**Hand-over after the visit: concrete printing robot arm**

The customer is an integrator. They sell small concrete printing cells to precast shops and design schools, and set each one up on the user's site. They want a six-axis robot arm on its own stand, with a printing nozzle. They supply the controller, mortar pump, hose and print table. They expect to take about 50 a year, at a middle price.

What they need:

- Reach of 1,450 mm from the base's turning axis to the wrist centre, with a full turn about the base at 180°/s.
- 10 kg at the tool flange, including the nozzle and the hose it carries, for a full shift every day.
- Pieces up to 500 mm across and 500 mm tall, built on a table beside the machine. We may tell them the table's height.
- The bead must land within 2 mm of the same place, layer after layer.
- Floor space of 1,050 x 1,000 mm at most, controller included. The floor may be drilled.
- The site crane lifts 300 kg, so the arm must weigh less than that.
- Halls run from 5 to 35 °C, with cement dust, mortar splashes and wash water. The arm has to meet IP54.
- After an emergency stop the arm must stay where it is, and the operator must be able to free one joint at a time.
- The nozzle must come off without tools for washing.

Fixed interfaces:

- tool flange to ISO 9409-1-40-4-M6
- mortar hose with an M20 x 1.5 end, at up to 2 bar
- a 19-inch controller, 12 units high and 450 mm deep, fed with 230 V single phase

We build machines in small batches. We can cut and harden gears, but we have no gear grinder, and 50 a year won't pay for moulds or dies.

# The design

**Where the arm and its controller stand**

Floor space settles the layout first. The arm's foot is 484 mm wide and the controller's rack 600 mm. Side by side they need 1,084 mm before any gap, and the limit is 1,050. So the rack goes under the arm, inside a welded stand 910 mm high. The widest piece is the front rack bar at 930 mm. The depth is 905 mm over the door latch.

That puts the shoulder 1,396 mm above the floor. With the nozzle upright, the wrist is 293 mm above the bead. On a 500 mm table the first layer can then lie 1,300 mm from the base axis (150 + √(1,300² − 603²)), and higher layers further out. A 500 mm piece between 700 and 1,200 mm fits. On the bare floor the limit falls to about 840 mm, so I ask for the table.

The stand is sawn S235 tube with 50 x 50 x 3 posts, which needs no tooling. For an emergency stop with the arm stretched out I allow 4,000 N m. The cell's weight resists with about 1,700 N m (425 kg x 9.81 x 0.405 m). The rest puts 2,300 / (2 x 0.73) = 1.6 kN on each of two feet. I allow 1.7 kN, and every foot has an M12 floor anchor. Three M16 bolts and two guide sleeves hold the base to the 15 mm top plate.

**What each joint must hold**

I split 1,450 mm into 150 of shoulder offset, 700 of lower arm and 600 of forearm. I estimate 10 kg for the lower arm, 23 for the elbow with its motors, and 11 for forearm and wrist. The load's centre is taken halfway along a 230 mm nozzle.

- Axis 2, arm level: (10 x 0.35 + 23 x 0.7 + 11 x 1.1 + 10 x 1.48) x 9.81 = 456 N m. A 4.8 N m motor through 136.7:1 at 92 % gives 603.
- Axis 3: (11 x 0.4 + 10 x 0.78) x 9.81 = 120 N m. A 2.2 N m motor through 122.5:1 at 80 % gives 215.
- Axes 4 and 5: 98 N x 0.18 m = 18 N m. They give 35 and 24.
- Axis 6 gives 8.5 N m. The wrist is a differential, so axis 5's motor carries this load too. Of its 24 N m that leaves 6, and the load may lie about 60 mm off axis 6.
- Axis 1 carries no weight. With about 67 kg m² stretched out, its peak of 1,206 N m reaches 180°/s in 0.17 s.

Apart from axis 1's peak, these are rated torques, because the arm works a full shift.

**One gear unit for the two heavy axes**

Axes 1 and 2 both need about 137:1 and a hollow centre for cables. Two spur stages would need about 11.7:1 each. At module 2.5 with a 17-tooth pinion the last wheel would be 500 mm across, wider than the foot. Three stages bring it down to 265 mm. Both axes use the same gears and bearings, so we make 100 sets a year. The wheels are hobbed from 16MnCr5 and case-hardened, and run in oil.

A crossed-roller bearing, 90 x 210 x 25, carries each output. Output flange and wheel end 0.5 mm apart inside its bore, where six 8 mm dowels take the drive. At axis 2's peak of 1,809 N m each carries 1,809 / (6 x 0.0385) = 7.8 kN, or 156 MPa in shear.

Both gear cases and the cable duct are one sand casting in iron. The bearing seats of each case are bored in one set-up. Its weight sits near the base, where it costs no holding torque.

**Keeping weight out of the arm**

Lower arm and elbow housing are sand-cast A356. The lower arm's casting is about 8 of its 10 kg. In iron it would weigh about 21 kg and add some 45 N m to axis 2. At the elbow, the shoulder's crossed-roller bearing alone would weigh 4.9 kg. A bought hollow cycloidal reducer weighs 3.2 kg and includes its output bearing, so I use that, with a spur stage and idler in front.

The wrist motors could sit at the wrist. They would add 2.6 kg at 600 mm, or 15 N m on axis 3, and their leads would have to cross axis 4's 400° of travel. I put them at the back of the elbow. Belts drive two coaxial shafts through the forearm, and spur and bevel gears in the wrist turn the last two axes. The outer shaft is fixed at its front bearing. Over 30 K, steel and aluminium differ by 569 x 11e-6 x 30 = 0.19 mm, and the rear bearing may slide 1 mm each way.

The forearm tube is turned from 6061 hollow bar. Five covers are printed in PA12, since 50 of each won't pay for a mould. Motors, reducer, bearings, belts and bevel gears are bought.

**Cables, mortar and stops**

Fifteen lines, one of them for air, start inside the rear of the base. Eleven run on through the hollow centres of axes 1, 2 and 3 to the elbow. Clips leave 630, 550 and 600 mm free for the twist. The worst is 180° / 0.63 m = 286° a metre, against 360 allowed. The mortar hose stays outside and screws into the nozzle's side, so a burst doesn't flood the arm.

A fixed stop would cost axis 1 part of its full turn. Its stop pin is therefore pivoted and leans 12° either way, which lets the lug reach 180° from both sides. Axes 2 and 3 end on polyurethane and rubber.

**Building and servicing it**

Gear units, base, elbow and wrist are built on benches. The arm's base is screwed to the gear unit from below before both go onto the stand. Lower arm, upper arm and cables follow. Wrist motors 5 and 6 draw out at the back once the rear cover and belt are off. Motor 4 comes out through a 154 x 100 mm hatch in the elbow's belly. Each oil bath has a filler and a drain.

**Check against the brief**

- Reach: met, 150 + 700 + 600 = 1,450 mm.
- Full turn at 180°/s: met, ±180°, with the motor at 4,100 of its 4,500 rpm.
- 10 kg for a full shift: to be tested. Every motor has margin, but the elbow reducer looks small for its 250 N m rating, and the motor's peak is 645. Its catalogue must confirm it before we order. The life of gears and bearings isn't shown and must be calculated.
- 500 mm pieces: met, on a table 500 mm high.
- Bead within 2 mm: to be tested. The last mesh of axis 1 gives 0.02 x 1,450 / 130 = 0.22 mm of play, and axis 4's last mesh 0.06 x 293 / 57 = 0.31 mm at the tip. The 0.02 mm needs ground flanks, so a gear maker grinds axis 1's last pair for us after hardening, and axis 2's with it.
- Floor space: met, 930 x 905 mm.
- Arm under 300 kg: met, about 250 kg. The whole cell is 425 kg, so arm and stand are lifted separately.
- 5 to 35 °C: to be tested for the arm; not met for the controller. The shaft's float covers its own growth, but over 30 K the two arms grow 1,300 x 23e-6 x 30 = 0.9 mm. That counts against the bead's 2 mm, so the drift during a print must be worked out and measured. At 10 K above the hall the controller's closed rack sheds only about 1.9 m² x 5.5 W/(m² K) x 10 K = 105 W. We have to ask the customer for the controller's heat and work out the cooling.
- IP54: to be tested. Lip seals close the joints. The covers and the connector panel still need gaskets, which aren't in the model yet. At 230 V a splash through the vents of an ordinary rack could kill, so the rack is a closed IP54 one.
- Holding after a stop: to be tested; freeing one joint at a time: not met for axes 2 to 5. Every motor has a spring-applied brake. Six shrouded buttons release one motor's brake each. On the controller's 24 V alone they couldn't free someone caught with the mains off, so a sealed battery under the top plate backs it up. Its 1.2 Ah hold a 0.6 A brake open for two hours. Axis 2 or 3 would drop when freed, so the customer's controller must short its motor's windings, with the mains off too, to let it sink slowly; this must be tried at full load. A label above the buttons tells two people to hold the arm up first, against 456 / 1.3 = 351 N at the wrist, or it comes down on whoever is caught below. Axis 6 turns along when axis 5 is freed, and both turn a little with axis 4. I ask the customer whether that will do.
- Nozzle off without tools: met, with one star knob. The hose can stay on it, but taking the tip out needs a hex key.
- Tool flange, hose thread and controller: met, with four M6 on a 40 mm circle, M20 x 1.5, and about 530 mm behind the rack's rails for a depth of 450. Hose pressure: to be tested for leaks; 2 bar pushes the tip out with 63 N, against two M5 set screws. The flange is 9 mm thick with a still part 0.5 mm behind, so tool screws may enter 8 mm at most.
- Middle price: not costed; we need quotes for castings and bought parts.

There are two more weak spots. Axis 2's pads absorb an estimated 46 J, not a crash at full speed, after which the shoulder plate must be inspected. The arm hangs on that plate, so pads and plate must be sized to take such a crash without a crack; bigger pads may cost travel. The stop pin and the elbow's damper are replaced after such a crash. Whether they stop the arm first must be calculated before release; the pin has to take 67 x 3.14² / 2 = 330 J.

The model that follows doesn't have the gaskets, the rack's cooling, the slow sinking or a stop for axis 2 that takes a crash at full speed. We won't release the machine before these four are settled and the customer has answered about axes 4 and 5.

design.py (build123d, millimetres) builds the pieces and their assembly, and ends with product, the parts list, where each made piece names the folder of its shop programs. Its other words: bodies: what moves as one, the first standing still; joins: how the copies of a body hold; joints: a tree, each at 0 in the pose drawn; couples: gears, screws, belts and cables; followers: pushed along until they touch; cables: drawn only; order: each copy with the way it comes from, and how far; show: about six seconds of the product at work; stands: false if it is held, hung or bolted down; mounted: what a wall, door or bench holds; beside: lies by the product; pushed: stays until it is moved on; yearly: how many are made in a year; spec: the ratings, loads, sizes and flows of such a product; drives: what moves each axis; tools: tool points with their payload; tolerances: datums, sizes and fits that matter, by piece. Part 1 of 5:

FILE: design.py
"""Six-axis concrete printing arm, reach 1450, on its welded stand."""
import math
from collections import defaultdict, namedtuple
from contextlib import contextmanager
from functools import cache

from build123d import *

# ---------------------------------------------------------------- axes and pose
STAND_HEIGHT = 910
SHOULDER_OUT, SHOULDER_UP, LOWER_ARM, FOREARM, HAND = 150, 486.5, 700, 600, 65
POSE = {1: -43, 2: 81, 3: -12, 4: 0, 5: 24, 6: 0}  # at zero the lower arm is upright and the forearm level
TRAVEL = {1: (-180, 180), 2: (-90, 150), 3: (-245, 65), 4: (-200, 200), 5: (-115, 115), 6: (-400, 400)}

# Each link's frame: x forward along the link, y to the robot's left.
FLOOR = Location()
FOOT = Pos(0, 0, STAND_HEIGHT) * Rot(0, 0, -90)
TURRET = FOOT * Rot(0, 0, POSE[1])
ARM = TURRET * Pos(SHOULDER_OUT, 0, SHOULDER_UP) * Rot(0, POSE[2] - 90, 0)
ELBOW = ARM * Pos(LOWER_ARM, 0, 0) * Rot(0, 90 + POSE[3], 0)
WRIST = ELBOW * Pos(FOREARM, 0, 0)
TILT = WRIST * Rot(0, POSE[5], 0)

# Drawing planes; a feature has its place (u, v) in one of them and its levels along the normal.
PLAN = Plane.XY
END = Plane.YZ  # (y, z), levels are x
SIDE = Plane(origin=(0, 0, 0), x_dir=(1, 0, 0), z_dir=(0, 1, 0))  # (x, depth below the axis), levels are y
O = (0, 0)

# ---------------------------------------------------------------- shop standards
STOCK = 3  # machining allowance on castings
DRAFT = 1.5
LEAD_IN = 0.5  # chamfer on bores, spigots and shaft ends
EDGE_BREAK = 0.3  # on cut edges that a hand meets; the programs cut it, and it isn't drawn
SEAT, PRESS, SHRUNK, SNUG, SLIP = 0.008, 0.03, 0.08, -0.02, -0.04  # on the shaft: bearing seat k5, press fit when ground and when turned, pinned hub, pilot
LIGHT_PRESS = 0.02  # on ground shafts up to 10
ALLOY_PRESS = 0.05  # on a sleeve or carrier that only its fit holds in light alloy
END_ROOM = 0.4  # behind a bearing that a mating piece closes in, so that the joint's screws don't load its balls
HOUSED, HELD_FAST = -0.012, -0.025  # in the housing: a pressed bearing's seat N7; R7 for a needle bearing that only its seat holds in light alloy
# Shims are drawn at their middle size. Each is picked from 0.1 to 1 and lapped to its measured stack; one that preloads a pair of bearings is left 0.02 over the size that takes up their play.
SHIM = 0.5
FINE_PITCH = {16: 1.5, 20: 1.5}  # plugs, sockets and ports
PITCH = {3: 0.5, 4: 0.7, 5: 0.8, 6: 1, 8: 1.25, 12: 1.75, **FINE_PITCH}
CLEARANCE = {3: 3.4, 4: 4.5, 5: 5.5, 6: 6.6, 8: 9, 12: 13.5, 16: 18.5}
COUNTERBORE = {3: 6.5, 4: 8, 5: 10, 6: 11, 8: 15, 16: 33}
HUB_WASHER, WASHER_SEAT = 1.6, 17  # ISO 7089 M8, 300 HV, captive on its screw
DRILL_POINT, JIG_POINT = 140, 118
# Cap screws are of grade 12.9, and all screws and set screws of the arm take locking compound. The joint faces of the gear cases and covers take flange sealant,
# and every thread that opens into a gear room takes thread sealant; neither is drawn


# ---------------------------------------------------------------- outlines
def polar(radius, angle, centre=O):
    return centre[0] + radius * math.cos(math.radians(angle)), centre[1] + radius * math.sin(math.radians(angle))


def bolt_circle(diameter, count, first=0, centre=O):
    return [polar(diameter / 2, first + 360 * k / count, centre) for k in range(count)]


def bearing_of(a, b):
    """The direction from a to b."""
    return math.degrees(math.atan2(b[1] - a[1], b[0] - a[0]))


def corners(u0, u1, v0, v1, r):
    """The four corner circles of a rounded rectangle."""
    return [(u0 + r, v0 + r, r), (u1 - r, v0 + r, r), (u1 - r, v1 - r, r), (u0 + r, v1 - r, r)]


def grown(circles, by):
    return [(u, v, r + by) for u, v, r in circles]


def tangents(circles):
    """An outline is a band laid anticlockwise round circles (u, v, r); a negative r bends it inward. For each circle: where the band arrives, its middle, where it leaves."""
    normals = [bearing_of(a, b) - math.degrees(math.acos((a[2] - b[2]) / math.dist(a[:2], b[:2]))) for a, b in zip(circles, circles[1:] + circles[:1])]
    arcs = []
    for k, (u, v, r) in enumerate(circles):
        sweep = (normals[k] - normals[k - 1]) % 360 if r > 0 else -((normals[k - 1] - normals[k]) % 360)
        arcs.append([polar(r, normals[k - 1] + sweep * part, (u, v)) for part in (0, 0.5, 1)])
    return arcs


def band(circles):
    if len(circles) == 1:
        return Wire.make_circle(circles[0][2], Plane(origin=(*circles[0][:2], 0)))
    arcs = tangents(circles)
    return Wire([e for arc, following in zip(arcs, arcs[1:] + arcs[:1]) for e in (Edge.make_three_point_arc(*arc), Edge.make_line(arc[2], following[0]))])


def sketch(plane, circles, level=0):
    return plane.offset(level) * Face(band(circles))


def spaced(circles, count, first=0.0):
    """Points at even steps along an outline."""
    line = band(circles)
    return [(round(p.X, 1), round(p.Y, 1)) for p in (line.position_at((k + first) / count) for k in range(count))]


def slab(plane, circles, root, tip, draft=0, edge=0, root_edge=0):
    """An outline extruded from level root to level tip, with draft, and with its edges rounded."""
    face, way = sketch(plane, circles, root), plane.z_dir * (tip - root)
    face = face if face.normal_at().dot(way) > 0 else -face
    solid = Solid.extrude_taper(face, way, draft) if draft else Solid.extrude(face, way)
    for radius, end in ((edge, -1), (root_edge, 0)):
        if radius:
            solid = solid.fillet(radius, solid.faces().sort_by(Axis((0, 0, 0), way))[end].edges())
    return solid


def boss(plane, at, diameter, root, tip, draft=0, edge=0):
    return slab(plane, [(*at, diameter / 2)], root, tip, draft, edge)


def blend(part, plane, level, radius, where=lambda e: True):
    """Rounds the edges of a part that lie at one level."""
    local = lambda e, t: plane.to_local_coords(e.position_at(t)).Z
    fillet([e for e in part.edges() if all(abs(local(e, t) - level) < 0.01 for t in (0, 0.4, 1)) and where(e)], radius)


# ---------------------------------------------------------------- turned profiles
Profile = namedtuple("Profile", "outside inside", defaults=[()])  # points (diameter, z, corner) with z rising; corner > 0 is a radius, < 0 a chamfer


def steps(start, *stages, bore=False, lead=LEAD_IN):
    """Stages (diameter, to z) one after the other, with a lead-in on each open edge."""
    points, sign, beyond = [], -1 if bore else 1, 1e4 if bore else 0
    sizes = [beyond, *(d for d, z in stages), beyond]
    for k, (d, z) in enumerate(stages):
        for level, neighbour in ((start, sizes[k]), (z, sizes[k + 2])):
            rise = sign * (d - neighbour) / 2
            points.append((d, level, -min(lead, rise * 0.5) if rise > 0.3 and d else 0))
        start = z
    return points


def cornered(points, diameter, z, corner):
    """The same points, with another radius or chamfer at one of them."""
    return [(*p[:2], corner) if p[:2] == (diameter, z) else p for p in points]


def contour(profile):
    """The half section, up the outside and down the inside: points (r, z, middle), where middle is set on an arc that ends at the point."""
    inside = profile.inside or [(0, profile.outside[0][1]), (0, profile.outside[-1][1])]
    raw = [(p[0] / 2, p[1], p[2] if len(p) > 2 else 0) for p in [*profile.outside, *inside[::-1]]]
    points = []
    for before, (r, z, corner), after in zip(raw[-1:] + raw, raw, raw[1:] + raw[:1]):
        if not corner:
            points.append((r, z, None))
            continue
        a, b = bearing_of((r, z), before), bearing_of((r, z), after)
        half = math.radians(((b - a + 180) % 360 - 180) / 2)
        leg = corner / abs(math.tan(half)) if corner > 0 else -corner
        middle = polar(corner / abs(math.sin(half)) - corner, a + math.degrees(half), (r, z)) if corner > 0 else None
        points += [(*polar(leg, a, (r, z)), None), (*polar(leg, b, (r, z)), middle)]
    return [p for p, q in zip(points, points[-1:] + points) if math.dist(p[:2], q[:2]) > 1e-6]


def half_section(profile, plane=PLAN):
    points, at = contour(profile), lambda p: (p[0], 0, p[1])
    edges = [Edge.make_three_point_arc(at(p), at(q[2]), at(q)) if q[2] else Edge.make_line(at(p), at(q)) for p, q in zip(points[-1:] + points, points)]
    return plane * Face(Wire(edges))


def turned(profile, plane=PLAN):
    return Solid.revolve(half_section(profile, plane), 360, Axis(plane.origin, plane.z_dir))


# ---------------------------------------------------------------- machined features
# The tool enters at level start and stops at level end.
Cut = namedtuple("Cut", "kind plane at start end size through point", defaults=[0, False, DRILL_POINT])


def faced(plane, circles, start, end):
    return [Cut("face", plane, circles, start, end)]


def pocket(plane, circles, start, end, through=False):
    return [Cut("pocket", plane, circles, start, end, 0, through)]


def bored(plane, points, diameter, start, end, through=False):
    """A seat H7 with a lead-in."""
    return [Cut("bore", plane, at, start, end, diameter, through) for at in points]


def sunk(plane, points, diameter, start, end, through=False):
    """A counterbore, relief or spot face."""
    return [Cut("sink", plane, at, start, end, diameter, through) for at in points]


def drilled(plane, points, diameter, start, end, through=True):
    return [Cut("drill", plane, at, start, end, diameter, through) for at in points]


def dimple(plane, at, diameter, start, end):
    return [Cut("drill", plane, at, start, end, diameter, False, JIG_POINT)]


def reamed(plane, points, diameter, start, end, through=False):
    return [Cut("ream", plane, at, start, end, diameter, through) for at in points]


def tapped(plane, points, thread, start, end, through=False):
    return [Cut("tap", plane, at, start, end, thread, through) for at in points]


def radial(plane, angle, level, centre=O):
    """A plane whose levels run outward from an axis, and whose u runs along it."""
    origin = plane.from_local_coords((*centre, level))
    return Plane(origin, plane.z_dir, plane.from_local_coords((*polar(1, angle, centre), level)) - origin)


def sync_mark(plane, radius, angle, level, centre=O):
    """Each axis has two of these dimples, one on each link. They stand in line at its zero, where its revolution counter is set"""
    return dimple(radial(plane, angle, level, centre), O, 3, radius + 1, radius - 1.5)


def pilot_hole(cut):
    """Diameter and depth of the drilling under a hole."""
    depth = abs(cut.end - cut.start)
    if cut.kind == "tap":
        return round(cut.size - PITCH[cut.size] + 0.001, 1), depth + (0 if cut.through else 2 * PITCH[cut.size])
    if cut.kind == "ream":
        return cut.size - 0.2, depth + (0 if cut.through else 1)
    return cut.size, depth


def cutter(cut):
    """What a feature takes away."""
    if cut.kind in ("face", "pocket"):
        return slab(cut.plane, cut.at, cut.end, cut.start)
    out, depth, d = math.copysign(1, cut.start - cut.end), abs(cut.end - cut.start), cut.size
    points = [(d, -depth), (d, 0)]
    if cut.kind in ("bore", "ream"):
        points[1:] = [(d, -LEAD_IN), (d + 2 * LEAD_IN, 0)]
    inside = ()
    if cut.kind in ("drill", "tap", "ream") and not cut.through:
        core, deep = pilot_hole(cut)
        points[:0] = [(core, -deep), (core, -depth)] if core < d else []
        inside = [(0, -deep - core / 2 / math.tan(math.radians(cut.point / 2))), (0, 0)]
    return turned(Profile(points, inside), Plane(cut.plane.from_local_coords((*cut.at, cut.start)), cut.plane.x_dir, cut.plane.z_dir * out))


def machine(cuts):
    """Takes the features out of the part in hand: faces and pockets, then seats, then holes."""
    for kinds in (("face",), ("pocket",), ("bore",), ("sink",), ("drill", "ream", "tap")):
        if tools := [cutter(cut) for cut in cuts if cut.kind in kinds]:
            add(tools, mode=Mode.SUBTRACT)


# ---------------------------------------------------------------- gears
PRESSURE_ANGLE = 20
BACKLASH = 0.01
WIDE_BACKLASH = 0.03  # on each wheel in the upper arm, whose centres can't be set: a mesh bears 0.08 of centre error, and dowels, bores and run-out make 0.06
Gear = namedtuple("Gear", "module teeth start end shift backlash", defaults=[0, WIDE_BACKLASH])


def tip_diameter(gear):
    return gear.module * (gear.teeth + 2 + 2 * gear.shift)


def centres(a, b):
    return a.module * ((a.teeth + b.teeth) / 2 + a.shift + b.shift)


def meshed(driver, driver_angle, toward, driven):
    """The angle at which a wheel stands so that it meshes with one whose tooth points to driver_angle."""
    return toward + 180 + 180 / driven.teeth - (driver_angle - toward) * driver.teeth / driven.teeth


def flank(module, teeth, shift=0, over=0.0, backlash=BACKLASH):
    """Root, then five points up an involute flank: (radius, half the tooth's angle)."""
    alpha, pitch = math.radians(PRESSURE_ANGLE), module * teeth / 2
    base, root, tip = pitch * math.cos(alpha), pitch - module * (1.25 - shift), pitch + module * (1 + shift + over)
    involute = lambda a: math.tan(a) - a
    half = lambda r: math.degrees((module * (math.pi / 2 + 2 * shift * math.tan(alpha)) - backlash) / (2 * pitch) + involute(alpha) - involute(math.acos(min(base / r, 1))))
    return [(r, half(r)) for r in (root + (tip - root) * k / 5 for k in range(6))]


def tooth_gaps(gear):
    """Cuts the teeth into the part in hand; a tooth stands on +X."""
    points, step = flank(gear.module, gear.teeth, gear.shift, 0.05, gear.backlash), 360 / gear.teeth
    near, far = [polar(r, a) for r, a in points], [polar(r, step - a) for r, a in points]
    gap = Face(Wire([Edge.make_spline(near), Edge.make_three_point_arc(near[-1], polar(points[-1][0] + 0.1, step / 2), far[-1]), Edge.make_spline(far[::-1]), Edge.make_line(far[0], near[0])]))
    cut = Solid.extrude(Pos(0, 0, gear.start) * gap, (0, 0, gear.end - gear.start))
    add([cut.rotate(Axis.Z, k * step) for k in range(gear.teeth)], mode=Mode.SUBTRACT, clean=False)


Bevel = namedtuple("Bevel", "module teeth mate face shift", defaults=[0])


def on_cone(bevel, along, height):
    """(diameter, distance from the apex) of a point that lies height modules above the pitch cone, at the toe (along = 0) or the heel (1)."""
    radius, reach = bevel.module * bevel.teeth / 2, bevel.module * bevel.mate / 2
    cone = math.hypot(radius, reach)
    size, rise = 1 - (1 - along) * bevel.face / cone, bevel.module * (height + bevel.shift) / cone
    return 2 * size * (radius + rise * reach), size * (reach - rise * radius)


def bevel_gaps(bevel):
    """Cuts straight bevel teeth into the part in hand; the apex is the origin, and a tooth stands on +X."""
    radius, reach = bevel.module * bevel.teeth / 2, bevel.module * bevel.mate / 2
    cone = math.hypot(radius, reach)
    teeth = bevel.teeth * cone / reach  # of the spur wheel that has the same flanks
    side = [polar(r, 180 / teeth - a) for r, a in flank(bevel.module, teeth, bevel.shift, 0.3)]
    wires = []
    for size in (0.95 - bevel.face / cone, 1.04):
        rise = [(u - bevel.module * teeth / 2, v) for u, v in side]
        near, far = ([Vector(radius + h * reach / cone, way * v, reach - h * radius / cone) * size for h, v in rise] for way in (1, -1))
        wires.append(Wire([Edge.make_spline(near), Edge.make_line(near[-1], far[-1]), Edge.make_spline(far[::-1]), Edge.make_line(far[0], near[0])]))
    gap = Solid.make_loft(wires, ruled=True)
    add([gap.rotate(Axis.Z, (k + 0.5) * 360 / bevel.teeth) for k in range(bevel.teeth)], mode=Mode.SUBTRACT, clean=False)


# ---------------------------------------------------------------- keys, DIN 6885 A
Key = namedtuple("Key", "shaft width start length")
KEYSEAT, KEY_HEIGHT = {2: 1.2, 3: 1.8, 5: 3, 10: 5}, {2: 2, 3: 3, 5: 5, 10: 8}


def keyseat(key):
    ends = [(0, key.start + key.width / 2, key.width / 2), (0, key.start + key.length - key.width / 2, key.width / 2)]
    return pocket(END, ends, key.shaft / 2 + 0.1, key.shaft / 2 - KEYSEAT[key.width])


def keyway_top(key):
    return key.shaft / 2 - KEYSEAT[key.width] + KEY_HEIGHT[key.width] + 0.3


def keyway(key, profile):
    """Broaches the keyway, on +X, through the part in hand."""
    add(Solid.make_box(keyway_top(key), key.width, profile.outside[-1][1] - profile.outside[0][1], Plane(origin=(0, -key.width / 2, profile.outside[0][1]))), mode=Mode.SUBTRACT)


def lathe_part(profile, cuts=(), gear=None, key=None):
    """A turned piece with its holes, teeth and keyway."""
    with BuildPart() as piece:
        revolve(half_section(profile), Axis.Z)
        machine(cuts)
        if gear:
            tooth_gaps(gear)
        if key:
            keyway(key, profile)
    return piece.part


def casting(body, core, cuts):
    """A casting: its outer body less its core, then machined."""
    with BuildPart() as piece:
        add(body)
        if core:
            add(core, mode=Mode.SUBTRACT)
        machine(cuts)
    return piece.part


def plate_part(plane, circles, bottom, top, cuts):
    with BuildPart() as piece:
        extrude(sketch(plane, circles, bottom), top - bottom, dir=plane.z_dir)
        machine(cuts)
    return piece.part


# ================================================================ standard parts
CAP_HEAD = {3: (5.5, 2.5), 4: (7, 3), 5: (8.5, 4), 6: (10, 5), 8: (13, 6), 12: (18, 10), 16: (24, 14)}  # across, key
BUTTON_HEAD = {3: (5.7, 1.65, 2), 4: (7.6, 2.2, 2.5), 5: (9.5, 2.75, 3), 6: (10.5, 3.3, 4), 8: (14, 4.4, 5)}
HEX_HEAD = {12: 7.5}
NUT = {6: (10, 5.2), 8: (13, 6.8), 12: (18, 10.8), 16: (24, 14.8)}
BEARINGS = {"608": (8, 22, 7), "628": (8, 24, 8), "698": (8, 19, 6), "6800": (10, 19, 5), "6004": (20, 42, 12), "6804": (20, 32, 7), "6807": (35, 47, 7), "6912": (60, 85, 13), "6913": (65, 90, 13),
            "NJ202": (15, 35, 11), "NJ204": (20, 47, 14), "HK1212": (12, 18, 12), "HK1412": (14, 20, 12), "NK1016": (10, 17, 16)}


def hexagon(across, start, end, mode=Mode.ADD):
    with BuildSketch(PLAN.offset(start), mode=Mode.PRIVATE) as flats:
        RegularPolygon(across / 2, 6, major_radius=False)
    extrude(flats.sketch, end - start, mode=mode)


def make_cap_screw(d, length):
    head, key = CAP_HEAD[d]
    with BuildPart() as screw:
        revolve(half_section(Profile([(d, -length, -min(0.12 * d, 0.6)), (d, 0), (head, 0), (head, d, -0.08 * d)])), Axis.Z)
        hexagon(key, 0.45 * d, d, Mode.SUBTRACT)
    return screw.part


def make_button_screw(d, length):
    head, height, key = BUTTON_HEAD[d]
    with BuildPart() as screw:
        revolve(half_section(Profile([(d, -length, -0.12 * d), (d, 0), (head, 0), (head, 0.15 * height), (0.9 * head, 0.45 * height), (1.3 * key, height)])), Axis.Z)
        hexagon(key, 0.4 * height, height, Mode.SUBTRACT)
    return screw.part


def make_hex_bolt(d, length):
    with BuildPart() as bolt:
        revolve(half_section(Profile([(d, -length, -0.6), (d, 0)])), Axis.Z)
        hexagon(NUT[d][0], 0, HEX_HEAD[d])
    return bolt.part


def make_set_screw(d, length):
    with BuildPart() as screw:
        revolve(half_section(Profile([(d, -length, -0.12 * d), (d, 0)])), Axis.Z)
        hexagon(d / 2, -0.4 * length, 0, Mode.SUBTRACT)
    return screw.part


def make_nut(d):
    with BuildPart() as nut:
        hexagon(NUT[d][0], 0, NUT[d][1])
        Cylinder(d / 2, 4 * d, mode=Mode.SUBTRACT)
    return nut.part


def make_ring(bore, outside, height):
    return lathe_part(Profile([(outside, 0), (outside, height)], [(bore, 0), (bore, height)]))


def make_dowel(d, length):
    return lathe_part(Profile(steps(0, (d, length))))


def make_diamond_pin(d, length):
    """Its lower half is round and is pressed in. The upper half is ground 0.02 under size and bears on two narrow lands, on +Y and -Y, which leave play along X."""
    with BuildSketch() as head:
        Circle((d - 0.02) / 2)
        Polygon((0.4 * d, 0), (0, 0.65 * d), (-0.4 * d, 0), (0, -0.65 * d), align=None, mode=Mode.INTERSECT)
    with BuildPart() as pin:
        revolve(half_section(Profile(steps(0, (d, length)))), Axis.Z)
        with BuildSketch(PLAN.offset(length / 2)):
            Circle(d)
            add(head.sketch, mode=Mode.SUBTRACT)
        extrude(amount=length / 2, mode=Mode.SUBTRACT)
    return pin.part


def make_spring_pin(d, length):
    """ISO 8752, as it sits in its hole."""
    with BuildPart() as pin:
        revolve(half_section(Profile(steps(-length / 2, (d + 0.08, length / 2), lead=0.08 * d), steps(-length / 2, (0.6 * d, length / 2), bore=True, lead=0))), Axis.Z)
        Box(d, 0.1 * d, length, align=(Align.MIN, Align.CENTER, Align.CENTER), mode=Mode.SUBTRACT)
    return pin.part


def make_key(width, length):
    return plate_part(END, [(0, width / 2, width / 2), (0, length - width / 2, width / 2)], 0, KEY_HEIGHT[width], [])


def make_inner_ring(number):
    bore, outside, width = BEARINGS[number]
    return lathe_part(Profile([(bore + 0.32 * (outside - bore), z) for z in (0, width)], steps(0, (bore, width), bore=True, lead=0.3)))


def make_outer_ring(number):
    """With its balls and seals."""
    bore, outside, width = BEARINGS[number]
    gap, land = bore + 0.32 * (outside - bore) + 0.4, outside - 0.25 * (outside - bore)
    return lathe_part(Profile(steps(0, (outside, width), lead=0.3), [(land, 0), (land, 0.3), (gap, 0.3), (gap, width - 0.3), (land, width - 0.3), (land, width)]))


def roller_track(number):
    """Diameters of the inner race and its rib, and the rib's width."""
    bore, outside, width = BEARINGS[number]
    return bore + 0.24 * (outside - bore), bore + 0.36 * (outside - bore), 0.2 * width


def make_roller_inner_ring(number):
    """Its one rib, at the bottom, locates the shaft against the rollers."""
    (bore, outside, width), (race, rib, rib_width) = BEARINGS[number], roller_track(number)
    return lathe_part(Profile(steps(0, (rib, rib_width - 0.1), (race, width), lead=0.3), steps(0, (bore, width), bore=True, lead=0.3)))


def make_roller_outer_ring(number):
    """With its rollers."""
    (bore, outside, width), (race, rib, rib_width) = BEARINGS[number], roller_track(number)
    return lathe_part(Profile(steps(0, (outside, width), lead=0.3), steps(0, (outside - 8, rib_width), (race + 0.05, width - rib_width), (outside - 8, width), bore=True, lead=0.3)))


def make_needle_bearing(number):
    """With its needles, which run on the hardened shaft."""
    bore, outside, width = BEARINGS[number]
    return lathe_part(Profile(steps(0, (outside, width), lead=0.3), steps(0, (bore + 0.04, width), bore=True, lead=0.3)))


def make_lip_seal(shaft, outside, width):
    """DIN 3760 A; the lip stands at the top and is drawn 0.2 into the shaft."""
    wall = (outside - shaft) / 4
    lip = [(shaft + wall, 0), (shaft + wall, 0.4 * width), (shaft - 0.4, 0.75 * width), (shaft + wall, 0.95 * width), (shaft + 2 * wall, 0.9 * width), (shaft + 2 * wall, 0.3 * width)]
    return lathe_part(Profile(steps(0, (outside, width), lead=0.4), lip + [(outside - wall, 0.3 * width), (outside - wall, width)]))


def make_o_ring(bore, cord):
    with BuildPart() as ring:
        Torus((bore + cord) / 2, cord / 2)
    return ring.part


def spacer_threads(length):
    return tapped(PLAN, [O], 6, 0, 14) + tapped(PLAN, [O], 6, length, length - 14) if length > 35 else tapped(PLAN, [O], 6, 0, length, True)


def make_spacer(length):
    with BuildPart() as spacer:
        hexagon(10, 0, length)
        machine(spacer_threads(length))
    return spacer.part


# rubber-lined clips DIN 3016; the tab lies on z = 0 with its hole at the origin, and the harness runs along x
Clip = namedtuple("Clip", "bore reach height")
ARM_CLIP, BASE_CLIP, CLIP_WIDTH, CLIP_TAB = Clip(27, 23.5, 16), Clip(25, 22.5, 15), 15, 2


def make_harness_clip(clip):
    with BuildPart() as band_clip:
        add(slab(PLAN, corners(1 - CLIP_WIDTH / 2, CLIP_WIDTH / 2 - 1, -7, clip.reach - 3, 3), 0, CLIP_TAB))
        add(boss(END, (clip.reach, clip.height), 2 * clip.height, -CLIP_WIDTH / 2, CLIP_WIDTH / 2))
        machine(drilled(END, [(clip.reach, clip.height)], clip.bore, CLIP_WIDTH / 2, -CLIP_WIDTH / 2) + drilled(PLAN, [O], CLEARANCE[6], CLIP_TAB, 0))
    return band_clip.part


# ---------------------------------------------------------------- servomotors, each with resolver and 24 V holding brake
# The flange lies on z = 0 and the shaft points to -z.
Servo = namedtuple("Servo", "square length spigot spigot_length holes thread shaft shaft_length pin pin_level plugs torque grams")
SERVO_1 = Servo(88, 172, 80, 8, 100, 6, 16, 30, 5, 20, (62, 90), 3.2, 4600)
SERVO_2 = Servo(88, 205, 80, 8, 100, 6, 16, 30, 5, 20, (115, 143), 4.8, 5800)
SERVO_3 = Servo(80, 188, 50, 3, 86, 6, 14, 24, 4, 8, (), 2.2, 3600)
SERVO_4 = Servo(58, 112, 40, 2.5, 63, 5, 9, 24, 3, 10, (), 0.84, 1300)
SERVO_FLANGE, SERVO_TAIL, PLUG_HEIGHT, PLUG_REACH = 12, 44, 60, 26
O_RING = (76, 2.4)
SIDE_PLUGS, SIDE_PLUG_OUT, SIDE_PLUG_MOUTH = (-12, 12), 48, 84
END_PLUGS, END_PLUG_LENGTH = ((-12, 0), (12, 0)), 12


def rotor_stages(servo, play=0):
    """Shaft, magnet rotor, brake disc and resolver rotor."""
    core, length = 0.5 * servo.square, servo.length
    parts = [(servo.shaft + 3, 0.14), (core, 0.56), (servo.shaft, 0.68), (1.15 * core, 0.71), (servo.shaft, 0.84), (0.55 * core, 0.93)]
    return [(round(d) + 2 * play, round(part * length) + (play if k % 2 else -play)) for k, (d, part) in enumerate(parts)]


def make_servo_stator(servo):
    half, tail = servo.square / 2, servo.length - SERVO_TAIL
    holes = bolt_circle(servo.holes, 4, 45)
    with BuildPart() as stator:
        add(slab(PLAN, corners(-half - 1, half + 1, -half - 1, half + 1, 9) if servo.plugs else corners(-half, half, -half, half, 7), 0, SERVO_FLANGE))
        with BuildSketch(PLAN.offset(SERVO_FLANGE)) as body:
            Rectangle(servo.square - 1, servo.square - 1)
            chamfer(body.vertices(), 0.15 * servo.square)
        extrude(amount=tail - SERVO_FLANGE)
        add(boss(PLAN, O, servo.spigot + SLIP, 0, -servo.spigot_length))
        add(boss(PLAN, O, 0.84 * servo.square, tail, servo.length, edge=4 if servo is SERVO_4 else 6))  # brake and resolver
        if servo is SERVO_4:
            add([boss(PLAN, at, 14, servo.length, servo.length + END_PLUG_LENGTH, edge=2) for at in END_PLUGS])
        if servo is SERVO_3:
            add([boss(PLAN, (SIDE_PLUG_OUT - 1, y), 16, SIDE_PLUG_MOUTH, SIDE_PLUG_MOUTH + 40, edge=3) for y in SIDE_PLUGS])
        if servo.plugs:
            add(slab(PLAN, corners(-21, 21, 20, 78, 5), servo.length - 26, servo.length - 1, edge=3))  # connection cover
            for level in servo.plugs:
                add(boss(SIDE, (0, -level), 22, half - 2, PLUG_HEIGHT + 2))
                add(boss(END, (PLUG_HEIGHT + 3, level), 25, -PLUG_REACH, PLUG_REACH, edge=4))
            add(slab(PLAN, corners(-14, 14, 70, 79, 3), servo.plugs[0] - 14, servo.length - 20))
            groove = [(servo.spigot + 2, z) for z in (-5.8, -2.6)], [(O_RING[0], z) for z in (-5.8, -2.6)]
            add(turned(Profile(*groove)), mode=Mode.SUBTRACT)
        machine(sunk(PLAN, holes, 11 if servo is SERVO_4 else 15, tail, SERVO_FLANGE) + drilled(PLAN, holes, CLEARANCE[servo.thread], SERVO_FLANGE, 0))
        add(turned(Profile(steps(-servo.spigot_length, (servo.shaft + 0.2, -0.2), *rotor_stages(servo, 0.2), lead=0))), mode=Mode.SUBTRACT)
    return stator.part


def make_servo_rotor(servo):
    shaft = [(servo.shaft + SNUG, -servo.shaft_length, -LEAD_IN), (servo.shaft + SNUG, 0)]
    return lathe_part(Profile(shaft + steps(0, *rotor_stages(servo), lead=0)), drilled(END, [(0, -servo.pin_level)], servo.pin, servo.shaft, -servo.shaft))


# ================================================================ stand, of welded square tube
STAND_WIDTH, STAND_FRONT, STAND_BACK, TOP_PLATE = 810, -400, 500, 15
POST, FOOT_SIZE, BAR = 50, 100, 40
FRAME_TOP, TOP_RAIL, SILL_TOP, MID_RAIL_AT = STAND_HEIGHT - TOP_PLATE, 30, FOOT_SIZE + BAR, 700
POST_X, POST_YS, STAND_MIDDLE = (STAND_WIDTH - POST) / 2, (STAND_FRONT + POST / 2, STAND_BACK - POST / 2), (STAND_FRONT + STAND_BACK) / 2
CLEAR_WIDTH, CLEAR_DEPTH = STAND_WIDTH - 2 * POST, STAND_BACK - STAND_FRONT - 2 * POST
CROSS_RAIL_YS, PLATE_BOLT_X = (-70, 270), 320
RACK_BAR_YS, RACK_SCREW_X = (-322, 40), 250
BRACE_RISE = MID_RAIL_AT - BAR - SILL_TOP  # the braces lie at 45 degrees
Tube = namedtuple("Tube", "width height wall length holes mitre", defaults=[(), 0])
CORNER_POST = Tube(POST, POST, 3, FRAME_TOP - TOP_RAIL - SILL_TOP)
# An emergency stop tips the cell with 4000 N m against the 1700 of its weight, so an M12 anchor holds each foot down with 1.7 kN, on a tab that lies clear of the sills
FOOT_SHEET, ANCHOR_AT, ANCHOR_LENGTH, ANCHOR_DEPTH = 8, (30, 75), 110, 80
FOOT_OUTLINE, ANCHOR_HOLE = corners(-FOOT_SIZE / 2, FOOT_SIZE / 2, -FOOT_SIZE / 2, FOOT_SIZE, 5), drilled(PLAN, [ANCHOR_AT], 14, FOOT_SHEET, 0)
STAND_FOOT = Tube(FOOT_SIZE, FOOT_SIZE, 4, FOOT_SIZE - FOOT_SHEET)
END_SILL, SIDE_SILL = Tube(POST, BAR, 3, STAND_WIDTH), Tube(POST, BAR, 3, CLEAR_DEPTH)
END_RAIL, SIDE_RAIL = Tube(POST, TOP_RAIL, 3, STAND_WIDTH), Tube(POST, TOP_RAIL, 3, CLEAR_DEPTH)
RAIL_BOLTS, SOCKET_HOLE = [(-PLATE_BOLT_X, 0), (PLATE_BOLT_X, 0)], 30  # the nuts sit inside the rail
CROSS_RAIL = Tube(POST, TOP_RAIL, 3, CLEAR_WIDTH, drilled(PLAN, RAIL_BOLTS, CLEARANCE[12], TOP_RAIL / 2, TOP_RAIL / 2 - 3) + drilled(PLAN, RAIL_BOLTS, SOCKET_HOLE, -TOP_RAIL / 2, 3 - TOP_RAIL / 2))
RACK_SCREWS = [(-RACK_SCREW_X, 0), (RACK_SCREW_X, 0)]  # their heads sit inside the bar
RACK_HOLES = drilled(PLAN, RACK_SCREWS, CLEARANCE[8], BAR / 2, BAR / 2 - 3) + drilled(PLAN, RACK_SCREWS, COUNTERBORE[8], -BAR / 2, 3 - BAR / 2)
FRONT_BAR, REAR_BAR = Tube(BAR, BAR, 3, 930, RACK_HOLES), Tube(BAR, BAR, 3, STAND_WIDTH, RACK_HOLES)
SIDE_STAY, REAR_STAY = Tube(BAR, BAR, 3, CLEAR_DEPTH), Tube(BAR, BAR, 3, CLEAR_WIDTH)
BRACE = Tube(BAR, BAR, 3, BRACE_RISE * math.sqrt(2) - BAR, mitre=45)


def make_tube(tube):
    with BuildPart() as piece:
        with BuildSketch(END):
            RectangleRounded(tube.width, tube.height, 1.5 * tube.wall)
            RectangleRounded(tube.width - 2 * tube.wall, tube.height - 2 * tube.wall, 0.5 * tube.wall, mode=Mode.SUBTRACT)
        extrude(amount=tube.length / 2 + tube.width, both=True)
        for end in (-1, 1):
            split(bisect_by=Plane(origin=(end * tube.length / 2, 0, 0), z_dir=(-end, math.tan(math.radians(tube.mitre)), 0)))
        machine(tube.holes)
    return piece.part


def make_foot_plate():
    return plate_part(PLAN, FOOT_OUTLINE, 0, FOOT_SHEET, ANCHOR_HOLE)


def make_floor_anchor():
    """The stud above the floor, without the wedge in the concrete"""
    return lathe_part(Profile(steps(0, (12, ANCHOR_LENGTH - ANCHOR_DEPTH), lead=1)))


BASE_BOLTS = [(-200, -204), (-200, 204), (176, 0)]  # 3 x M16
BASE_SEATS = [124, 124, 44]
SLEEVE_DIAMETER, SLEEVE_DEPTH = 25, 8
TOP_PLATE_OUTLINE = corners(-STAND_WIDTH / 2, STAND_WIDTH / 2, STAND_FRONT, STAND_BACK, 5)
PLATE_BOLTS = [(way * PLATE_BOLT_X, y) for way in (-1, 1) for y in CROSS_RAIL_YS]
BASE_BOLTS_ON_PLATE = [(y, -x) for x, y in BASE_BOLTS]
STAND_EARTH = (114, 440)
BACKUP_AT, BACKUP_EARS, BACKUP_SHEET = (0, 372), [(a * 73, b * 35) for a in (-1, 1) for b in (-1, 1)], 2  # the brakes' battery hangs under the plate, out of the splashes
BACKUP_SCREWS = [(BACKUP_AT[0] + u, BACKUP_AT[1] + v) for u, v in BACKUP_EARS]
TOP_PLATE_HOLES = drilled(PLAN, PLATE_BOLTS, CLEARANCE[12], TOP_PLATE, 0) + drilled(PLAN, BASE_BOLTS_ON_PLATE, CLEARANCE[16], TOP_PLATE, 0) + tapped(PLAN, [STAND_EARTH], 6, TOP_PLATE, 0, True) + tapped(PLAN, BACKUP_SCREWS, 4, 0, 8)
TOP_PLATE_SEATS = bored(PLAN, BASE_BOLTS_ON_PLATE[:2], SLEEVE_DIAMETER, TOP_PLATE, TOP_PLATE - SLEEVE_DEPTH)
GUIDE_SLEEVE = Profile(steps(0, (SLEEVE_DIAMETER + SLIP, 2 * SLEEVE_DEPTH), lead=1), steps(0, (17, 2 * SLEEVE_DEPTH), bore=True))


def make_top_plate():
    return plate_part(PLAN, TOP_PLATE_OUTLINE, 0, TOP_PLATE, TOP_PLATE_HOLES + TOP_PLATE_SEATS)


def make_guide_sleeve():
    return lathe_part(GUIDE_SLEEVE)


def make_brake_battery():
    with BuildPart() as pack:
        add(slab(PLAN, corners(-80, 80, -45, 45, 4), 0, BACKUP_SHEET))
        add(slab(PLAN, corners(-65, 65, -44, 44, 6), 0, 50, edge=3))
        machine(drilled(PLAN, BACKUP_EARS, CLEARANCE[4], BACKUP_SHEET, 0))
    return pack.part


# ---------------------------------------------------------------- 19 inch rack, 12 U; the controller that stands in it is a cabinet of its own, left out with its pendant
# The rack is closed to IP54, without vents; its door seal and cable glands are not drawn
RACK_WIDTH, RACK_DEPTH, RACK_BOTTOM, RACK_TOP, RACK_FRONT, RACK_SHEET = 600, 600, 207, 850, -396, 1.2
DOOR_BOTTOM, DOOR_TOP, DOOR_THICK, STILE = 250, 803, 18, 88
DOOR_OPENING, GLASS_ROOM, GASKET_SQUEEZE = corners(STILE - RACK_WIDTH / 2, RACK_WIDTH / 2 - STILE, DOOR_BOTTOM, DOOR_TOP, 9), 2, 0.3
LATCH_X, LATCH_BOTTOM, LATCH_TOP = -256, 454, 594
RACK_FEET = [(way * RACK_SCREW_X, y) for way in (-1, 1) for y in RACK_BAR_YS]
RACK_THREADS = tapped(PLAN, RACK_FEET, 8, SILL_TOP + BAR, RACK_BOTTOM + RACK_SHEET, True)
FRONT = Plane.XZ.offset(-RACK_FRONT)  # (x, z), levels toward the viewer


def make_rack():
    half, back = RACK_WIDTH / 2, RACK_FRONT + RACK_DEPTH
    with BuildPart() as rack:
        add(slab(PLAN, corners(-half, half, RACK_FRONT, back, 4), RACK_BOTTOM, RACK_TOP))
        add(slab(PLAN, corners(-half + RACK_SHEET, half - RACK_SHEET, RACK_FRONT + RACK_SHEET, back - RACK_SHEET, 3), RACK_BOTTOM + RACK_SHEET, RACK_TOP - RACK_SHEET), mode=Mode.SUBTRACT)
        with Locations((0, RACK_FRONT, (DOOR_BOTTOM + DOOR_TOP) / 2)):
            Box(2 * RACK_WIDTH, 2 * DOOR_THICK, DOOR_TOP - DOOR_BOTTOM + 2, mode=Mode.SUBTRACT)
        with Locations([(way * (half - 31), RACK_FRONT + 70, (RACK_BOTTOM + RACK_TOP) / 2) for way in (-1, 1)]):
            Box(61, 2, RACK_TOP - RACK_BOTTOM - 1)  # mounting rails
        with Locations([(0, RACK_FRONT + 10, z) for z in (DOOR_BOTTOM - 1.5, DOOR_TOP + 1.5)]):
            Box(RACK_WIDTH - 2, 19, 1)  # threshold and lintel
        add([boss(PLAN, at, 36, SILL_TOP + BAR, RACK_BOTTOM + RACK_SHEET) for at in RACK_FEET])
        machine(RACK_THREADS)
    return rack.part


def make_rack_door():  # it swings on its pins and is held by its latch, but is drawn shut, without a joint
    half = RACK_WIDTH / 2
    with BuildPart() as door:
        for way in (-1, 1):
            u0, u1 = sorted((way * half, way * (half - STILE)))
            add(slab(PLAN, corners(u0, u1, RACK_FRONT, RACK_FRONT + DOOR_THICK, 5), DOOR_BOTTOM, DOOR_TOP))
            add(slab(PLAN, corners(u0 + 4, u1 - 4, RACK_FRONT + RACK_SHEET, RACK_FRONT + 2 * DOOR_THICK, 3), DOOR_BOTTOM + RACK_SHEET, DOOR_TOP - RACK_SHEET), mode=Mode.SUBTRACT)
        with Locations([(0, RACK_FRONT + 13, z) for z in (DOOR_BOTTOM + 6, DOOR_TOP - 6)]):
            Box(RACK_WIDTH - 2 * STILE + 6, 6, 12)
        with Locations([(half - 9, RACK_FRONT + 9, z) for z in (DOOR_BOTTOM, DOOR_TOP)]):
            Cylinder(3, 2)  # hinge pins
    return door.part


def make_rack_glass():
    return plate_part(FRONT, grown(DOOR_OPENING, -GLASS_ROOM), -8.5, -3.5, [])


def make_glass_gasket():
    """It is squeezed between the door and the pane."""
    glass = make_rack_glass()
    with BuildPart() as gasket:
        extrude(sketch(FRONT, grown(DOOR_OPENING, GASKET_SQUEEZE), -10 - GASKET_SQUEEZE), 8 + GASKET_SQUEEZE, dir=FRONT.z_dir)
        add([glass, slab(FRONT, grown(DOOR_OPENING, -GLASS_ROOM - 5), -11, -2)], mode=Mode.SUBTRACT)
    return gasket.part


def make_rack_latch():
    with BuildPart() as latch:
        add(slab(FRONT, corners(LATCH_X - 16, LATCH_X + 16, LATCH_BOTTOM, LATCH_TOP, 4), 0, 5, edge=1.5))
        add(slab(FRONT, corners(LATCH_X - 10, LATCH_X + 10, LATCH_BOTTOM + 48, LATCH_TOP - 8, 3), 5, 9, edge=1.5))
        add(boss(FRONT, (LATCH_X, LATCH_BOTTOM + 24), 20, 5, 8, edge=1))
    return latch.part


# ================================================================ gear unit in its oil bath, the same for axes 1 and 2
# Levels run from the face that bolts to the base or the lower arm, toward the motor.
UNIT_1 = PLAN.offset(172)
UNIT_2 = Plane(origin=(SHOULDER_OUT, -124, SHOULDER_UP), x_dir=SIDE.x_dir, z_dir=SIDE.z_dir)
PLATE_HUB, PLATE_BOSS, PLATE_RIM, SPLIT, INNER_SEATS, CEILING, CASE_TOP, MOTOR_PAD = 2, 8, 16, 28, 101, 113, 124, 148
OUTPUT_GEAR, SLOW_PINION = Gear(2.5, 104, 67, 97, backlash=BACKLASH), Gear(2.5, 17, 64, 99, backlash=BACKLASH)  # a gear maker grinds their flanks after hardening
SLOW_GEAR, FAST_PINION = Gear(1.5, 85, 46, 64, backlash=BACKLASH), Gear(1.5, 17, 44, 66, backlash=BACKLASH)
FAST_GEAR, MOTOR_PINION = Gear(1.25, 76, 83, 97, backlash=BACKLASH), Gear(1.25, 17, 81, 99, backlash=BACKLASH)
UNIT_RATIO = OUTPUT_GEAR.teeth / SLOW_PINION.teeth * SLOW_GEAR.teeth / FAST_PINION.teeth * FAST_GEAR.teeth / MOTOR_PINION.teeth
Train = namedtuple("Train", "slow fast motor motor_turn")


def train(to_slow, to_fast, to_motor, motor_turn):
    slow = polar(centres(OUTPUT_GEAR, SLOW_PINION), to_slow)
    fast = polar(centres(SLOW_GEAR, FAST_PINION), to_fast, slow)
    return Train(slow, fast, polar(centres(FAST_GEAR, MOTOR_PINION), to_motor, fast), motor_turn)


TRAIN_1, TRAIN_2 = train(145, 220, 293, 0), train(68, 84, 3, 180)
RING_BORE, RING_GAP, RING_OUTSIDE, RING_START, RING_END = 90, 146, 210, 18, 43  # crossed roller bearing RU148 G
RING_SINK, RING_SEAT = 14, RING_END - 8.6  # both rings are counterbored from one side
HUB_CIRCLE, RING_CIRCLE = 112, 187  # the bolt circles of the RU148 G's inner and outer ring
HUB_SCREWS, RING_SCREWS, HUB_WALL = bolt_circle(HUB_CIRCLE, 12, 15), bolt_circle(RING_CIRCLE, 12, 15), 22
UNIT_SCREWS, UNIT_SCREW_SEAT = HUB_SCREWS[3::6], 8.5  # these two keep flange, bearing and wheel together without the link
LINK_SCREWS, HUB_DOWELS = [at for at in HUB_SCREWS if at not in UNIT_SCREWS], bolt_circle(HUB_CIRCLE, 2)
OUTPUT_SEAL, TUBE_SEAL, HARNESS_BORE = (130, 160, 12), (60, 75, 8), 64
# Flange and wheel reach toward each other through the bearing's bore, and are pinned there. The six dowels alone bear the peak of axis 2, with 7.8 kN or 156 MPa each,
# and clock the wheel to the screws. The gap leaves the screws' pull on the inner ring.
LINK_PILOT, HUB_JOINT, HUB_GAP, DRIVE_DOWELS = -5, 30, 0.5, bolt_circle((HARNESS_BORE + RING_BORE) / 2, 6)
SLOW_KEY, FAST_KEY = Key(32, 10, 33, 25), Key(17, 5, 81, 14)
# At the peak of axis 2 the slow wheel's seat carries 270 N m of bending and 296 of torque: 84 and 46 MPa, or 250 together with its notches, against 430 in fatigue.
SLOW_SEAT, SLOW_FILLET, SLOW_HUB, SLOW_HUB_START, SLOW_SHOULDER = SLOW_KEY.shaft + PRESS, 1.5, 54, SPLIT + 3, 26
SLOW_BEARING, FAST_BEARING, TIP_BEARING = BEARINGS["NJ204"], BEARINGS["NJ202"], BEARINGS["HK1212"]

OUTPUT_FLANGE = Profile(steps(LINK_PILOT, (RING_BORE + SLIP, 0), (OUTPUT_SEAL[0], RING_START), (RING_BORE + SLIP, HUB_JOINT), lead=1),
                        steps(LINK_PILOT, (TUBE_SEAL[1], LINK_PILOT + TUBE_SEAL[2]), (HARNESS_BORE, HUB_JOINT), bore=True))
OUTPUT_FLANGE_CUTS = (drilled(PLAN, HUB_SCREWS, CLEARANCE[8], 0, RING_START) + sunk(PLAN, UNIT_SCREWS, RING_SINK, 0, UNIT_SCREW_SEAT) + reamed(PLAN, HUB_DOWELS, 10, 0, 12)
                      + reamed(PLAN, DRIVE_DOWELS, 8, HUB_JOINT, HUB_JOINT - 10))
OUTPUT_WHEEL = Profile(steps(HUB_JOINT + HUB_GAP, (RING_BORE + SLIP, RING_END), (130, OUTPUT_GEAR.start), (tip_diameter(OUTPUT_GEAR), OUTPUT_GEAR.end)),
                       [(HARNESS_BORE, HUB_JOINT + HUB_GAP, -LEAD_IN), (HARNESS_BORE, OUTPUT_GEAR.start + 11, -LEAD_IN), (232, OUTPUT_GEAR.start + 11, 4), (232, OUTPUT_GEAR.end, -LEAD_IN)])

# The dowels' holes run on through the wheel's hub, so that a reamer finishes them through both pieces once these are screwed together
OUTPUT_WHEEL_CUTS = (tapped(PLAN, HUB_SCREWS, 8, RING_END, RING_END + 18) + reamed(PLAN, DRIVE_DOWELS, 8, HUB_JOINT + HUB_GAP, HUB_JOINT + 11)
                     + drilled(PLAN, DRIVE_DOWELS, 8.5, OUTPUT_GEAR.start + 11, HUB_JOINT + 11, False))
CENTRE_TUBE = Profile(steps(LINK_PILOT, (TUBE_SEAL[0], INNER_SEATS - 4), (68, INNER_SEATS), (TUBE_SEAL[0] + SHRUNK, CASE_TOP - 2), lead=1), steps(LINK_PILOT, (52, CASE_TOP - 2), bore=True, lead=1.5))
SLOW_SHAFT = Profile(cornered(steps(SPLIT - SLOW_BEARING[2], (20 + SEAT, SPLIT), (SLOW_SHOULDER, SLOW_HUB_START), (SLOW_SEAT, SLOW_PINION.start), (tip_diameter(SLOW_PINION), SLOW_PINION.end),
                                    (SLOW_SHOULDER, INNER_SEATS), (20 + SEAT, INNER_SEATS + SLOW_BEARING[2])), SLOW_SEAT, SLOW_PINION.start, SLOW_FILLET))
SLOW_WHEEL = Profile(steps(SLOW_HUB_START, (SLOW_HUB, SLOW_GEAR.start), (tip_diameter(SLOW_GEAR), SLOW_GEAR.end)),
                     [(SLOW_KEY.shaft, SLOW_HUB_START, -LEAD_IN), (SLOW_KEY.shaft, SLOW_GEAR.end, -SLOW_FILLET - 0.3)])
FAST_SHAFT = Profile(steps(SPLIT - FAST_BEARING[2], (15 + SEAT, SPLIT), (19, FAST_PINION.start), (tip_diameter(FAST_PINION), FAST_PINION.end), (21, 79), (FAST_KEY.shaft + PRESS, INNER_SEATS), (15 + SEAT, INNER_SEATS + FAST_BEARING[2])))
FAST_WHEEL = Profile(steps(79, (32, FAST_GEAR.start), (tip_diameter(FAST_GEAR), FAST_GEAR.end)), steps(79, (FAST_KEY.shaft, FAST_GEAR.end), bore=True))
PINION_HUB, PINION_END, PINION_STEM, PINION_BORE = 28, MOTOR_PAD - SERVO_1.spigot_length - 1, 17, SERVO_1.shaft + SNUG - LIGHT_PRESS
# The pinion is shrunk on the motor's shaft and pinned; its tip runs in a needle bearing in the closing plate, so that its teeth lie between two bearings.
DRIVE_PINION = Profile(steps(SPLIT - TIP_BEARING[2], (TIP_BEARING[0], SPLIT + 2), (PINION_STEM, MOTOR_PINION.start), (tip_diameter(MOTOR_PINION), MOTOR_PINION.end), (PINION_STEM, 114), (PINION_HUB, PINION_END)),
                       steps(SPLIT - TIP_BEARING[2], (0, MOTOR_PAD - SERVO_1.shaft_length - 1), (PINION_BORE, PINION_END), bore=True))
DRIVE_PINION_CUTS = drilled(END, [(0, MOTOR_PAD - SERVO_1.pin_level)], SERVO_1.pin, PINION_HUB / 2, -PINION_HUB / 2)


def make_output_flange():
    return lathe_part(OUTPUT_FLANGE, OUTPUT_FLANGE_CUTS)


def make_output_wheel():
    return lathe_part(OUTPUT_WHEEL, OUTPUT_WHEEL_CUTS, OUTPUT_GEAR)


def make_centre_tube():
    return lathe_part(CENTRE_TUBE)


def make_slow_shaft():
    return lathe_part(SLOW_SHAFT, keyseat(SLOW_KEY), SLOW_PINION)


def make_slow_wheel():
    return lathe_part(SLOW_WHEEL, gear=SLOW_GEAR, key=SLOW_KEY)


def make_fast_shaft():
    return lathe_part(FAST_SHAFT, keyseat(FAST_KEY), FAST_PINION)


def make_fast_wheel():
    return lathe_part(FAST_WHEEL, gear=FAST_GEAR, key=FAST_KEY)


def make_drive_pinion():
    return lathe_part(DRIVE_PINION, DRIVE_PINION_CUTS, MOTOR_PINION)


def raceway(diameter):
    middle = (RING_START + RING_END) / 2
    return [(diameter, RING_START), (diameter, middle - 7), (diameter + 14, middle), (diameter, middle + 7), (diameter, RING_END)]


def ring_holes(points):
    return drilled(PLAN, points, CLEARANCE[8], RING_END, RING_START) + sunk(PLAN, points, RING_SINK, RING_END, RING_SEAT)


def make_slewing_inner():
    return lathe_part(Profile(raceway(RING_GAP), steps(RING_START, (RING_BORE, RING_END), bore=True, lead=1)), ring_holes(HUB_SCREWS))


def make_slewing_outer():
    return lathe_part(Profile(steps(RING_START, (RING_OUTSIDE, RING_END), lead=1), raceway(RING_GAP + 0.2)), ring_holes(RING_SCREWS))


# ---------------------------------------------------------------- gear housing: both gear cases and the harness duct in one iron casting
CASE_WALL, SCREW_INSET, LEDGE_TOP, MOTOR_PAD_DIAMETER = 10, 11, 100, 122
DECK = [(0, 0, 159), (*TRAIN_1.slow, 100), (*TRAIN_1.fast, 75), (*TRAIN_1.motor, 70)]
DECK_STEP = [(0, 0, 149), (*TRAIN_1.slow, 60), (*TRAIN_1.fast, 64), (*TRAIN_1.motor, 64)]
CASE, CASE_PARTING = [(8, 0, 167), (147, 156, 32), (65, 222, 73), (-68, 202, -42)], 112
CASE_FACE = grown(CASE, -2)
DECK_SCREWS, CASE_SCREWS = spaced(grown(DECK, -SCREW_INSET), 12, 0.3), spaced(grown(CASE_FACE, -SCREW_INSET + 1), 12, 0.97)
DECK_DOWELS, CASE_DOWELS = spaced(grown(DECK, -SCREW_INSET), 2, 0.135), spaced(grown(CASE_FACE, -SCREW_INSET + 1), 2, 0.105)
EYE, EYE_BORE = (-125, -122), 24
EYE_WEB = [(*EYE, 26), (6, -98, 66), (-112, -20, 38)]
DUCT = [(0, 0, 86), (-66, 166, 36), (-196, 176, 26), (-182, 92, 40), (-158, -34, -68)]
DUCT_LID = [(u, v - 16 * (v > 100), r) for u, v, r in DUCT]
DUCT_TOP, DUCT_DRAFT, DUCT_WALL, LID = 230, 4, 12, 4
DUCT_SCREWS = spaced(grown(DUCT_LID, -DUCT_WALL / 2), 8, 0.2)
TOWER, TOWER_BACK = corners(-212, -88, 80, 200, 34), 68
OIL_PLUG, OIL_PLUG_FACE = Plane(origin=(-14, 0, 220), x_dir=SIDE.x_dir, z_dir=SIDE.z_dir), 184
DECK_DRAIN, DRAIN_SEAT = (-178, 135), 12
DECK_FILLER, SHOULDER_PLUGS = (-60, -105), [(-62, -116), (65, 262)]  # each oil bath is filled above and drained below
REAR_GROMMETS, GROMMET = [(47, 350), (47, 378)], 14
POWER_LEAD, RESOLVER_LEAD = 7, 5  # of motors 1 and 2; each leaves the duct through a grommet that grips it


def housing_features(unit, gears, screws, dowels):
    """What each of the two gear cases needs for its train."""
    cuts = tapped(unit, screws, 8, SPLIT, SPLIT + 18) + reamed(unit, dowels, 8, SPLIT, SPLIT + 12)
    cuts += sunk(unit, [O], 96, INNER_SEATS - STOCK - 1, INNER_SEATS) + bored(unit, [O], TUBE_SEAL[0], INNER_SEATS, CASE_TOP + 6, True)
    for at, (bore, outside, width) in ((gears.slow, SLOW_BEARING), (gears.fast, FAST_BEARING)):
        cuts += sunk(unit, [at], outside + 28, INNER_SEATS - STOCK - 1, INNER_SEATS) + bored(unit, [at], outside + HOUSED, INNER_SEATS, INNER_SEATS + width)
        cuts += sunk(unit, [at], outside - 7, INNER_SEATS + width, INNER_SEATS + width + 1.5)
    cuts += faced(unit, [(*gears.motor, MOTOR_PAD_DIAMETER / 2 + 1)], MOTOR_PAD + STOCK + 1, MOTOR_PAD) + bored(unit, [gears.motor], SERVO_1.spigot, MOTOR_PAD, MOTOR_PAD - SERVO_1.spigot_length - 1)
    return cuts + tapped(unit, bolt_circle(SERVO_1.holes, 4, 45, gears.motor), SERVO_1.thread, MOTOR_PAD, MOTOR_PAD - 16)


GEAR_HOUSING_CUTS = (pocket(UNIT_1, grown(DECK, 2), SPLIT - 12, SPLIT) + pocket(UNIT_2, grown(CASE, 1), SPLIT - 14, SPLIT)
                     + housing_features(UNIT_1, TRAIN_1, DECK_SCREWS, DECK_DOWELS) + housing_features(UNIT_2, TRAIN_2, CASE_SCREWS, CASE_DOWELS)
                     + pocket(UNIT_2, grown(DUCT_LID, 2), DUCT_TOP + STOCK + 1, DUCT_TOP)
                     + sunk(OIL_PLUG, [O], 38, OIL_PLUG_FACE + STOCK + 1, OIL_PLUG_FACE) + tapped(OIL_PLUG, [O], 16, OIL_PLUG_FACE, OIL_PLUG_FACE - 38, True))
GEAR_HOUSING_HOLES = (drilled(UNIT_2, [EYE], EYE_BORE, CASE_TOP, CASE_PARTING - 15) + tapped(UNIT_2, DUCT_SCREWS, 5, DUCT_TOP, DUCT_TOP - 11) + drilled(END, REAR_GROMMETS, GROMMET, -79, -58)
                      + tapped(UNIT_1, [DECK_FILLER], 16, CASE_TOP, CEILING, True))


def duct_slab(circles, root):
    return slab(UNIT_2, grown(circles, (DUCT_TOP - root) * math.tan(math.radians(DUCT_DRAFT))), root, DUCT_TOP + STOCK, DUCT_DRAFT)


@cache
def gear_housing_body():
    with BuildPart() as duct_foot:
        add([slab(UNIT_2, grown(DUCT, 60), CASE_TOP - 4, CASE_TOP), duct_slab(DUCT, CASE_PARTING)])
        blend(duct_foot.part, UNIT_2, CASE_TOP, 11, lambda e: e not in duct_foot.faces().filter_by(UNIT_2).sort_by(Axis.Y)[2].outer_wire().edges())
        add(slab(UNIT_2, grown(CASE, -12), CASE_TOP - 2, CASE_TOP + 14), mode=Mode.INTERSECT)
    with BuildPart() as body:
        # gear case of axis 2, with the lifting eye and the harness duct on its closed side
        add(slab(UNIT_2, CASE, CASE_PARTING, SPLIT - STOCK, DRAFT))
        add(slab(UNIT_2, CASE, CASE_PARTING, CASE_TOP, DRAFT, edge=10))
        add(slab(UNIT_2, EYE_WEB, CASE_PARTING, CASE_TOP - 1, 3, edge=5))
        add(slab(UNIT_2, EYE_WEB, CASE_PARTING, CASE_PARTING - 14, 3, edge=5))
        add(duct_slab(DUCT, CASE_PARTING))
        add(duct_foot.part)
        add(slab(UNIT_2, TOWER, CASE_PARTING + 1, TOWER_BACK, 3, edge=12))
        add(boss(UNIT_2, TRAIN_2.slow, 76, CASE_PARTING, CASE_TOP + 13, 8, edge=5))
        add(boss(UNIT_2, TRAIN_2.motor, MOTOR_PAD_DIAMETER, CASE_PARTING, MOTOR_PAD + STOCK, DRAFT))
        add(boss(UNIT_2, TRAIN_2.motor, MOTOR_PAD_DIAMETER, CASE_PARTING, 62, 6, edge=24))
        # deck: the gear case of axis 1
        add(slab(UNIT_1, DECK, SPLIT - STOCK, LEDGE_TOP, DRAFT, edge=10))
        add(slab(UNIT_1, DECK_STEP, LEDGE_TOP - 12, CASE_TOP, DRAFT, edge=4))
        add(boss(UNIT_1, TRAIN_1.motor, MOTOR_PAD_DIAMETER - 2, CEILING + 2, MOTOR_PAD + STOCK, DRAFT))
        add(boss(OIL_PLUG, O, 34, OIL_PLUG_FACE - 27, OIL_PLUG_FACE + STOCK, 3))
    return body.part


def train_room(unit, gears, rooms, pillars, keep=()):
    """The core of one gear case: it leaves pillars for the screws and bosses for the bearings."""
    with BuildPart() as room:
        add(rooms)
        add([boss(unit, at, 2 * SCREW_INSET - 1, SPLIT - STOCK - 1, CEILING + 1) for at in pillars], mode=Mode.SUBTRACT)
        add([boss(unit, at, d, CEILING + 1, INNER_SEATS - STOCK, 8) for at, d in ((O, 88), (gears.slow, 70), (gears.fast, 56))], mode=Mode.SUBTRACT)
        for wall in keep:
            add(wall, mode=Mode.SUBTRACT)
        add(boss(unit, O, TUBE_SEAL[0] - 2 * STOCK, INNER_SEATS - 8, CASE_TOP + 10))
        add(boss(unit, gears.motor, 58, MOTOR_PINION.start - 6, MOTOR_PAD + STOCK + 1))
    return room.part


@cache
def gear_housing_core():
    with BuildPart() as tower:
        add(slab(UNIT_2, corners(-200, -100, 92, 186.5, 18), TOWER_BACK + CASE_WALL, CASE_TOP + 30))
        add(slab(UNIT_2, grown(CASE, -1), TOWER_BACK, CASE_TOP + 1), mode=Mode.SUBTRACT)
    with BuildPart() as core:
        deck = [slab(UNIT_1, grown(DECK, -CASE_WALL), SPLIT - STOCK - 1, LEDGE_TOP - CASE_WALL, DRAFT, edge=5), slab(UNIT_1, grown(DECK_STEP, -CASE_WALL), LEDGE_TOP - 20, CEILING, edge=4)]
        add(train_room(UNIT_1, TRAIN_1, deck, DECK_SCREWS + DECK_DOWELS))
        case = [slab(UNIT_2, grown(CASE_FACE, -CASE_WALL + 1), SPLIT - STOCK - 1, CEILING, edge=4)]
        add(train_room(UNIT_2, TRAIN_2, case, CASE_SCREWS + CASE_DOWELS, [boss(UNIT_1, O, 314, 0, CASE_TOP - 2)]))
        add(duct_slab(grown(DUCT_LID, -DUCT_WALL), CASE_TOP + 0.5))
        add(tower.part)
    return core.part


def make_gear_housing():
    return casting(gear_housing_body(), gear_housing_core(), GEAR_HOUSING_CUTS + GEAR_HOUSING_HOLES)
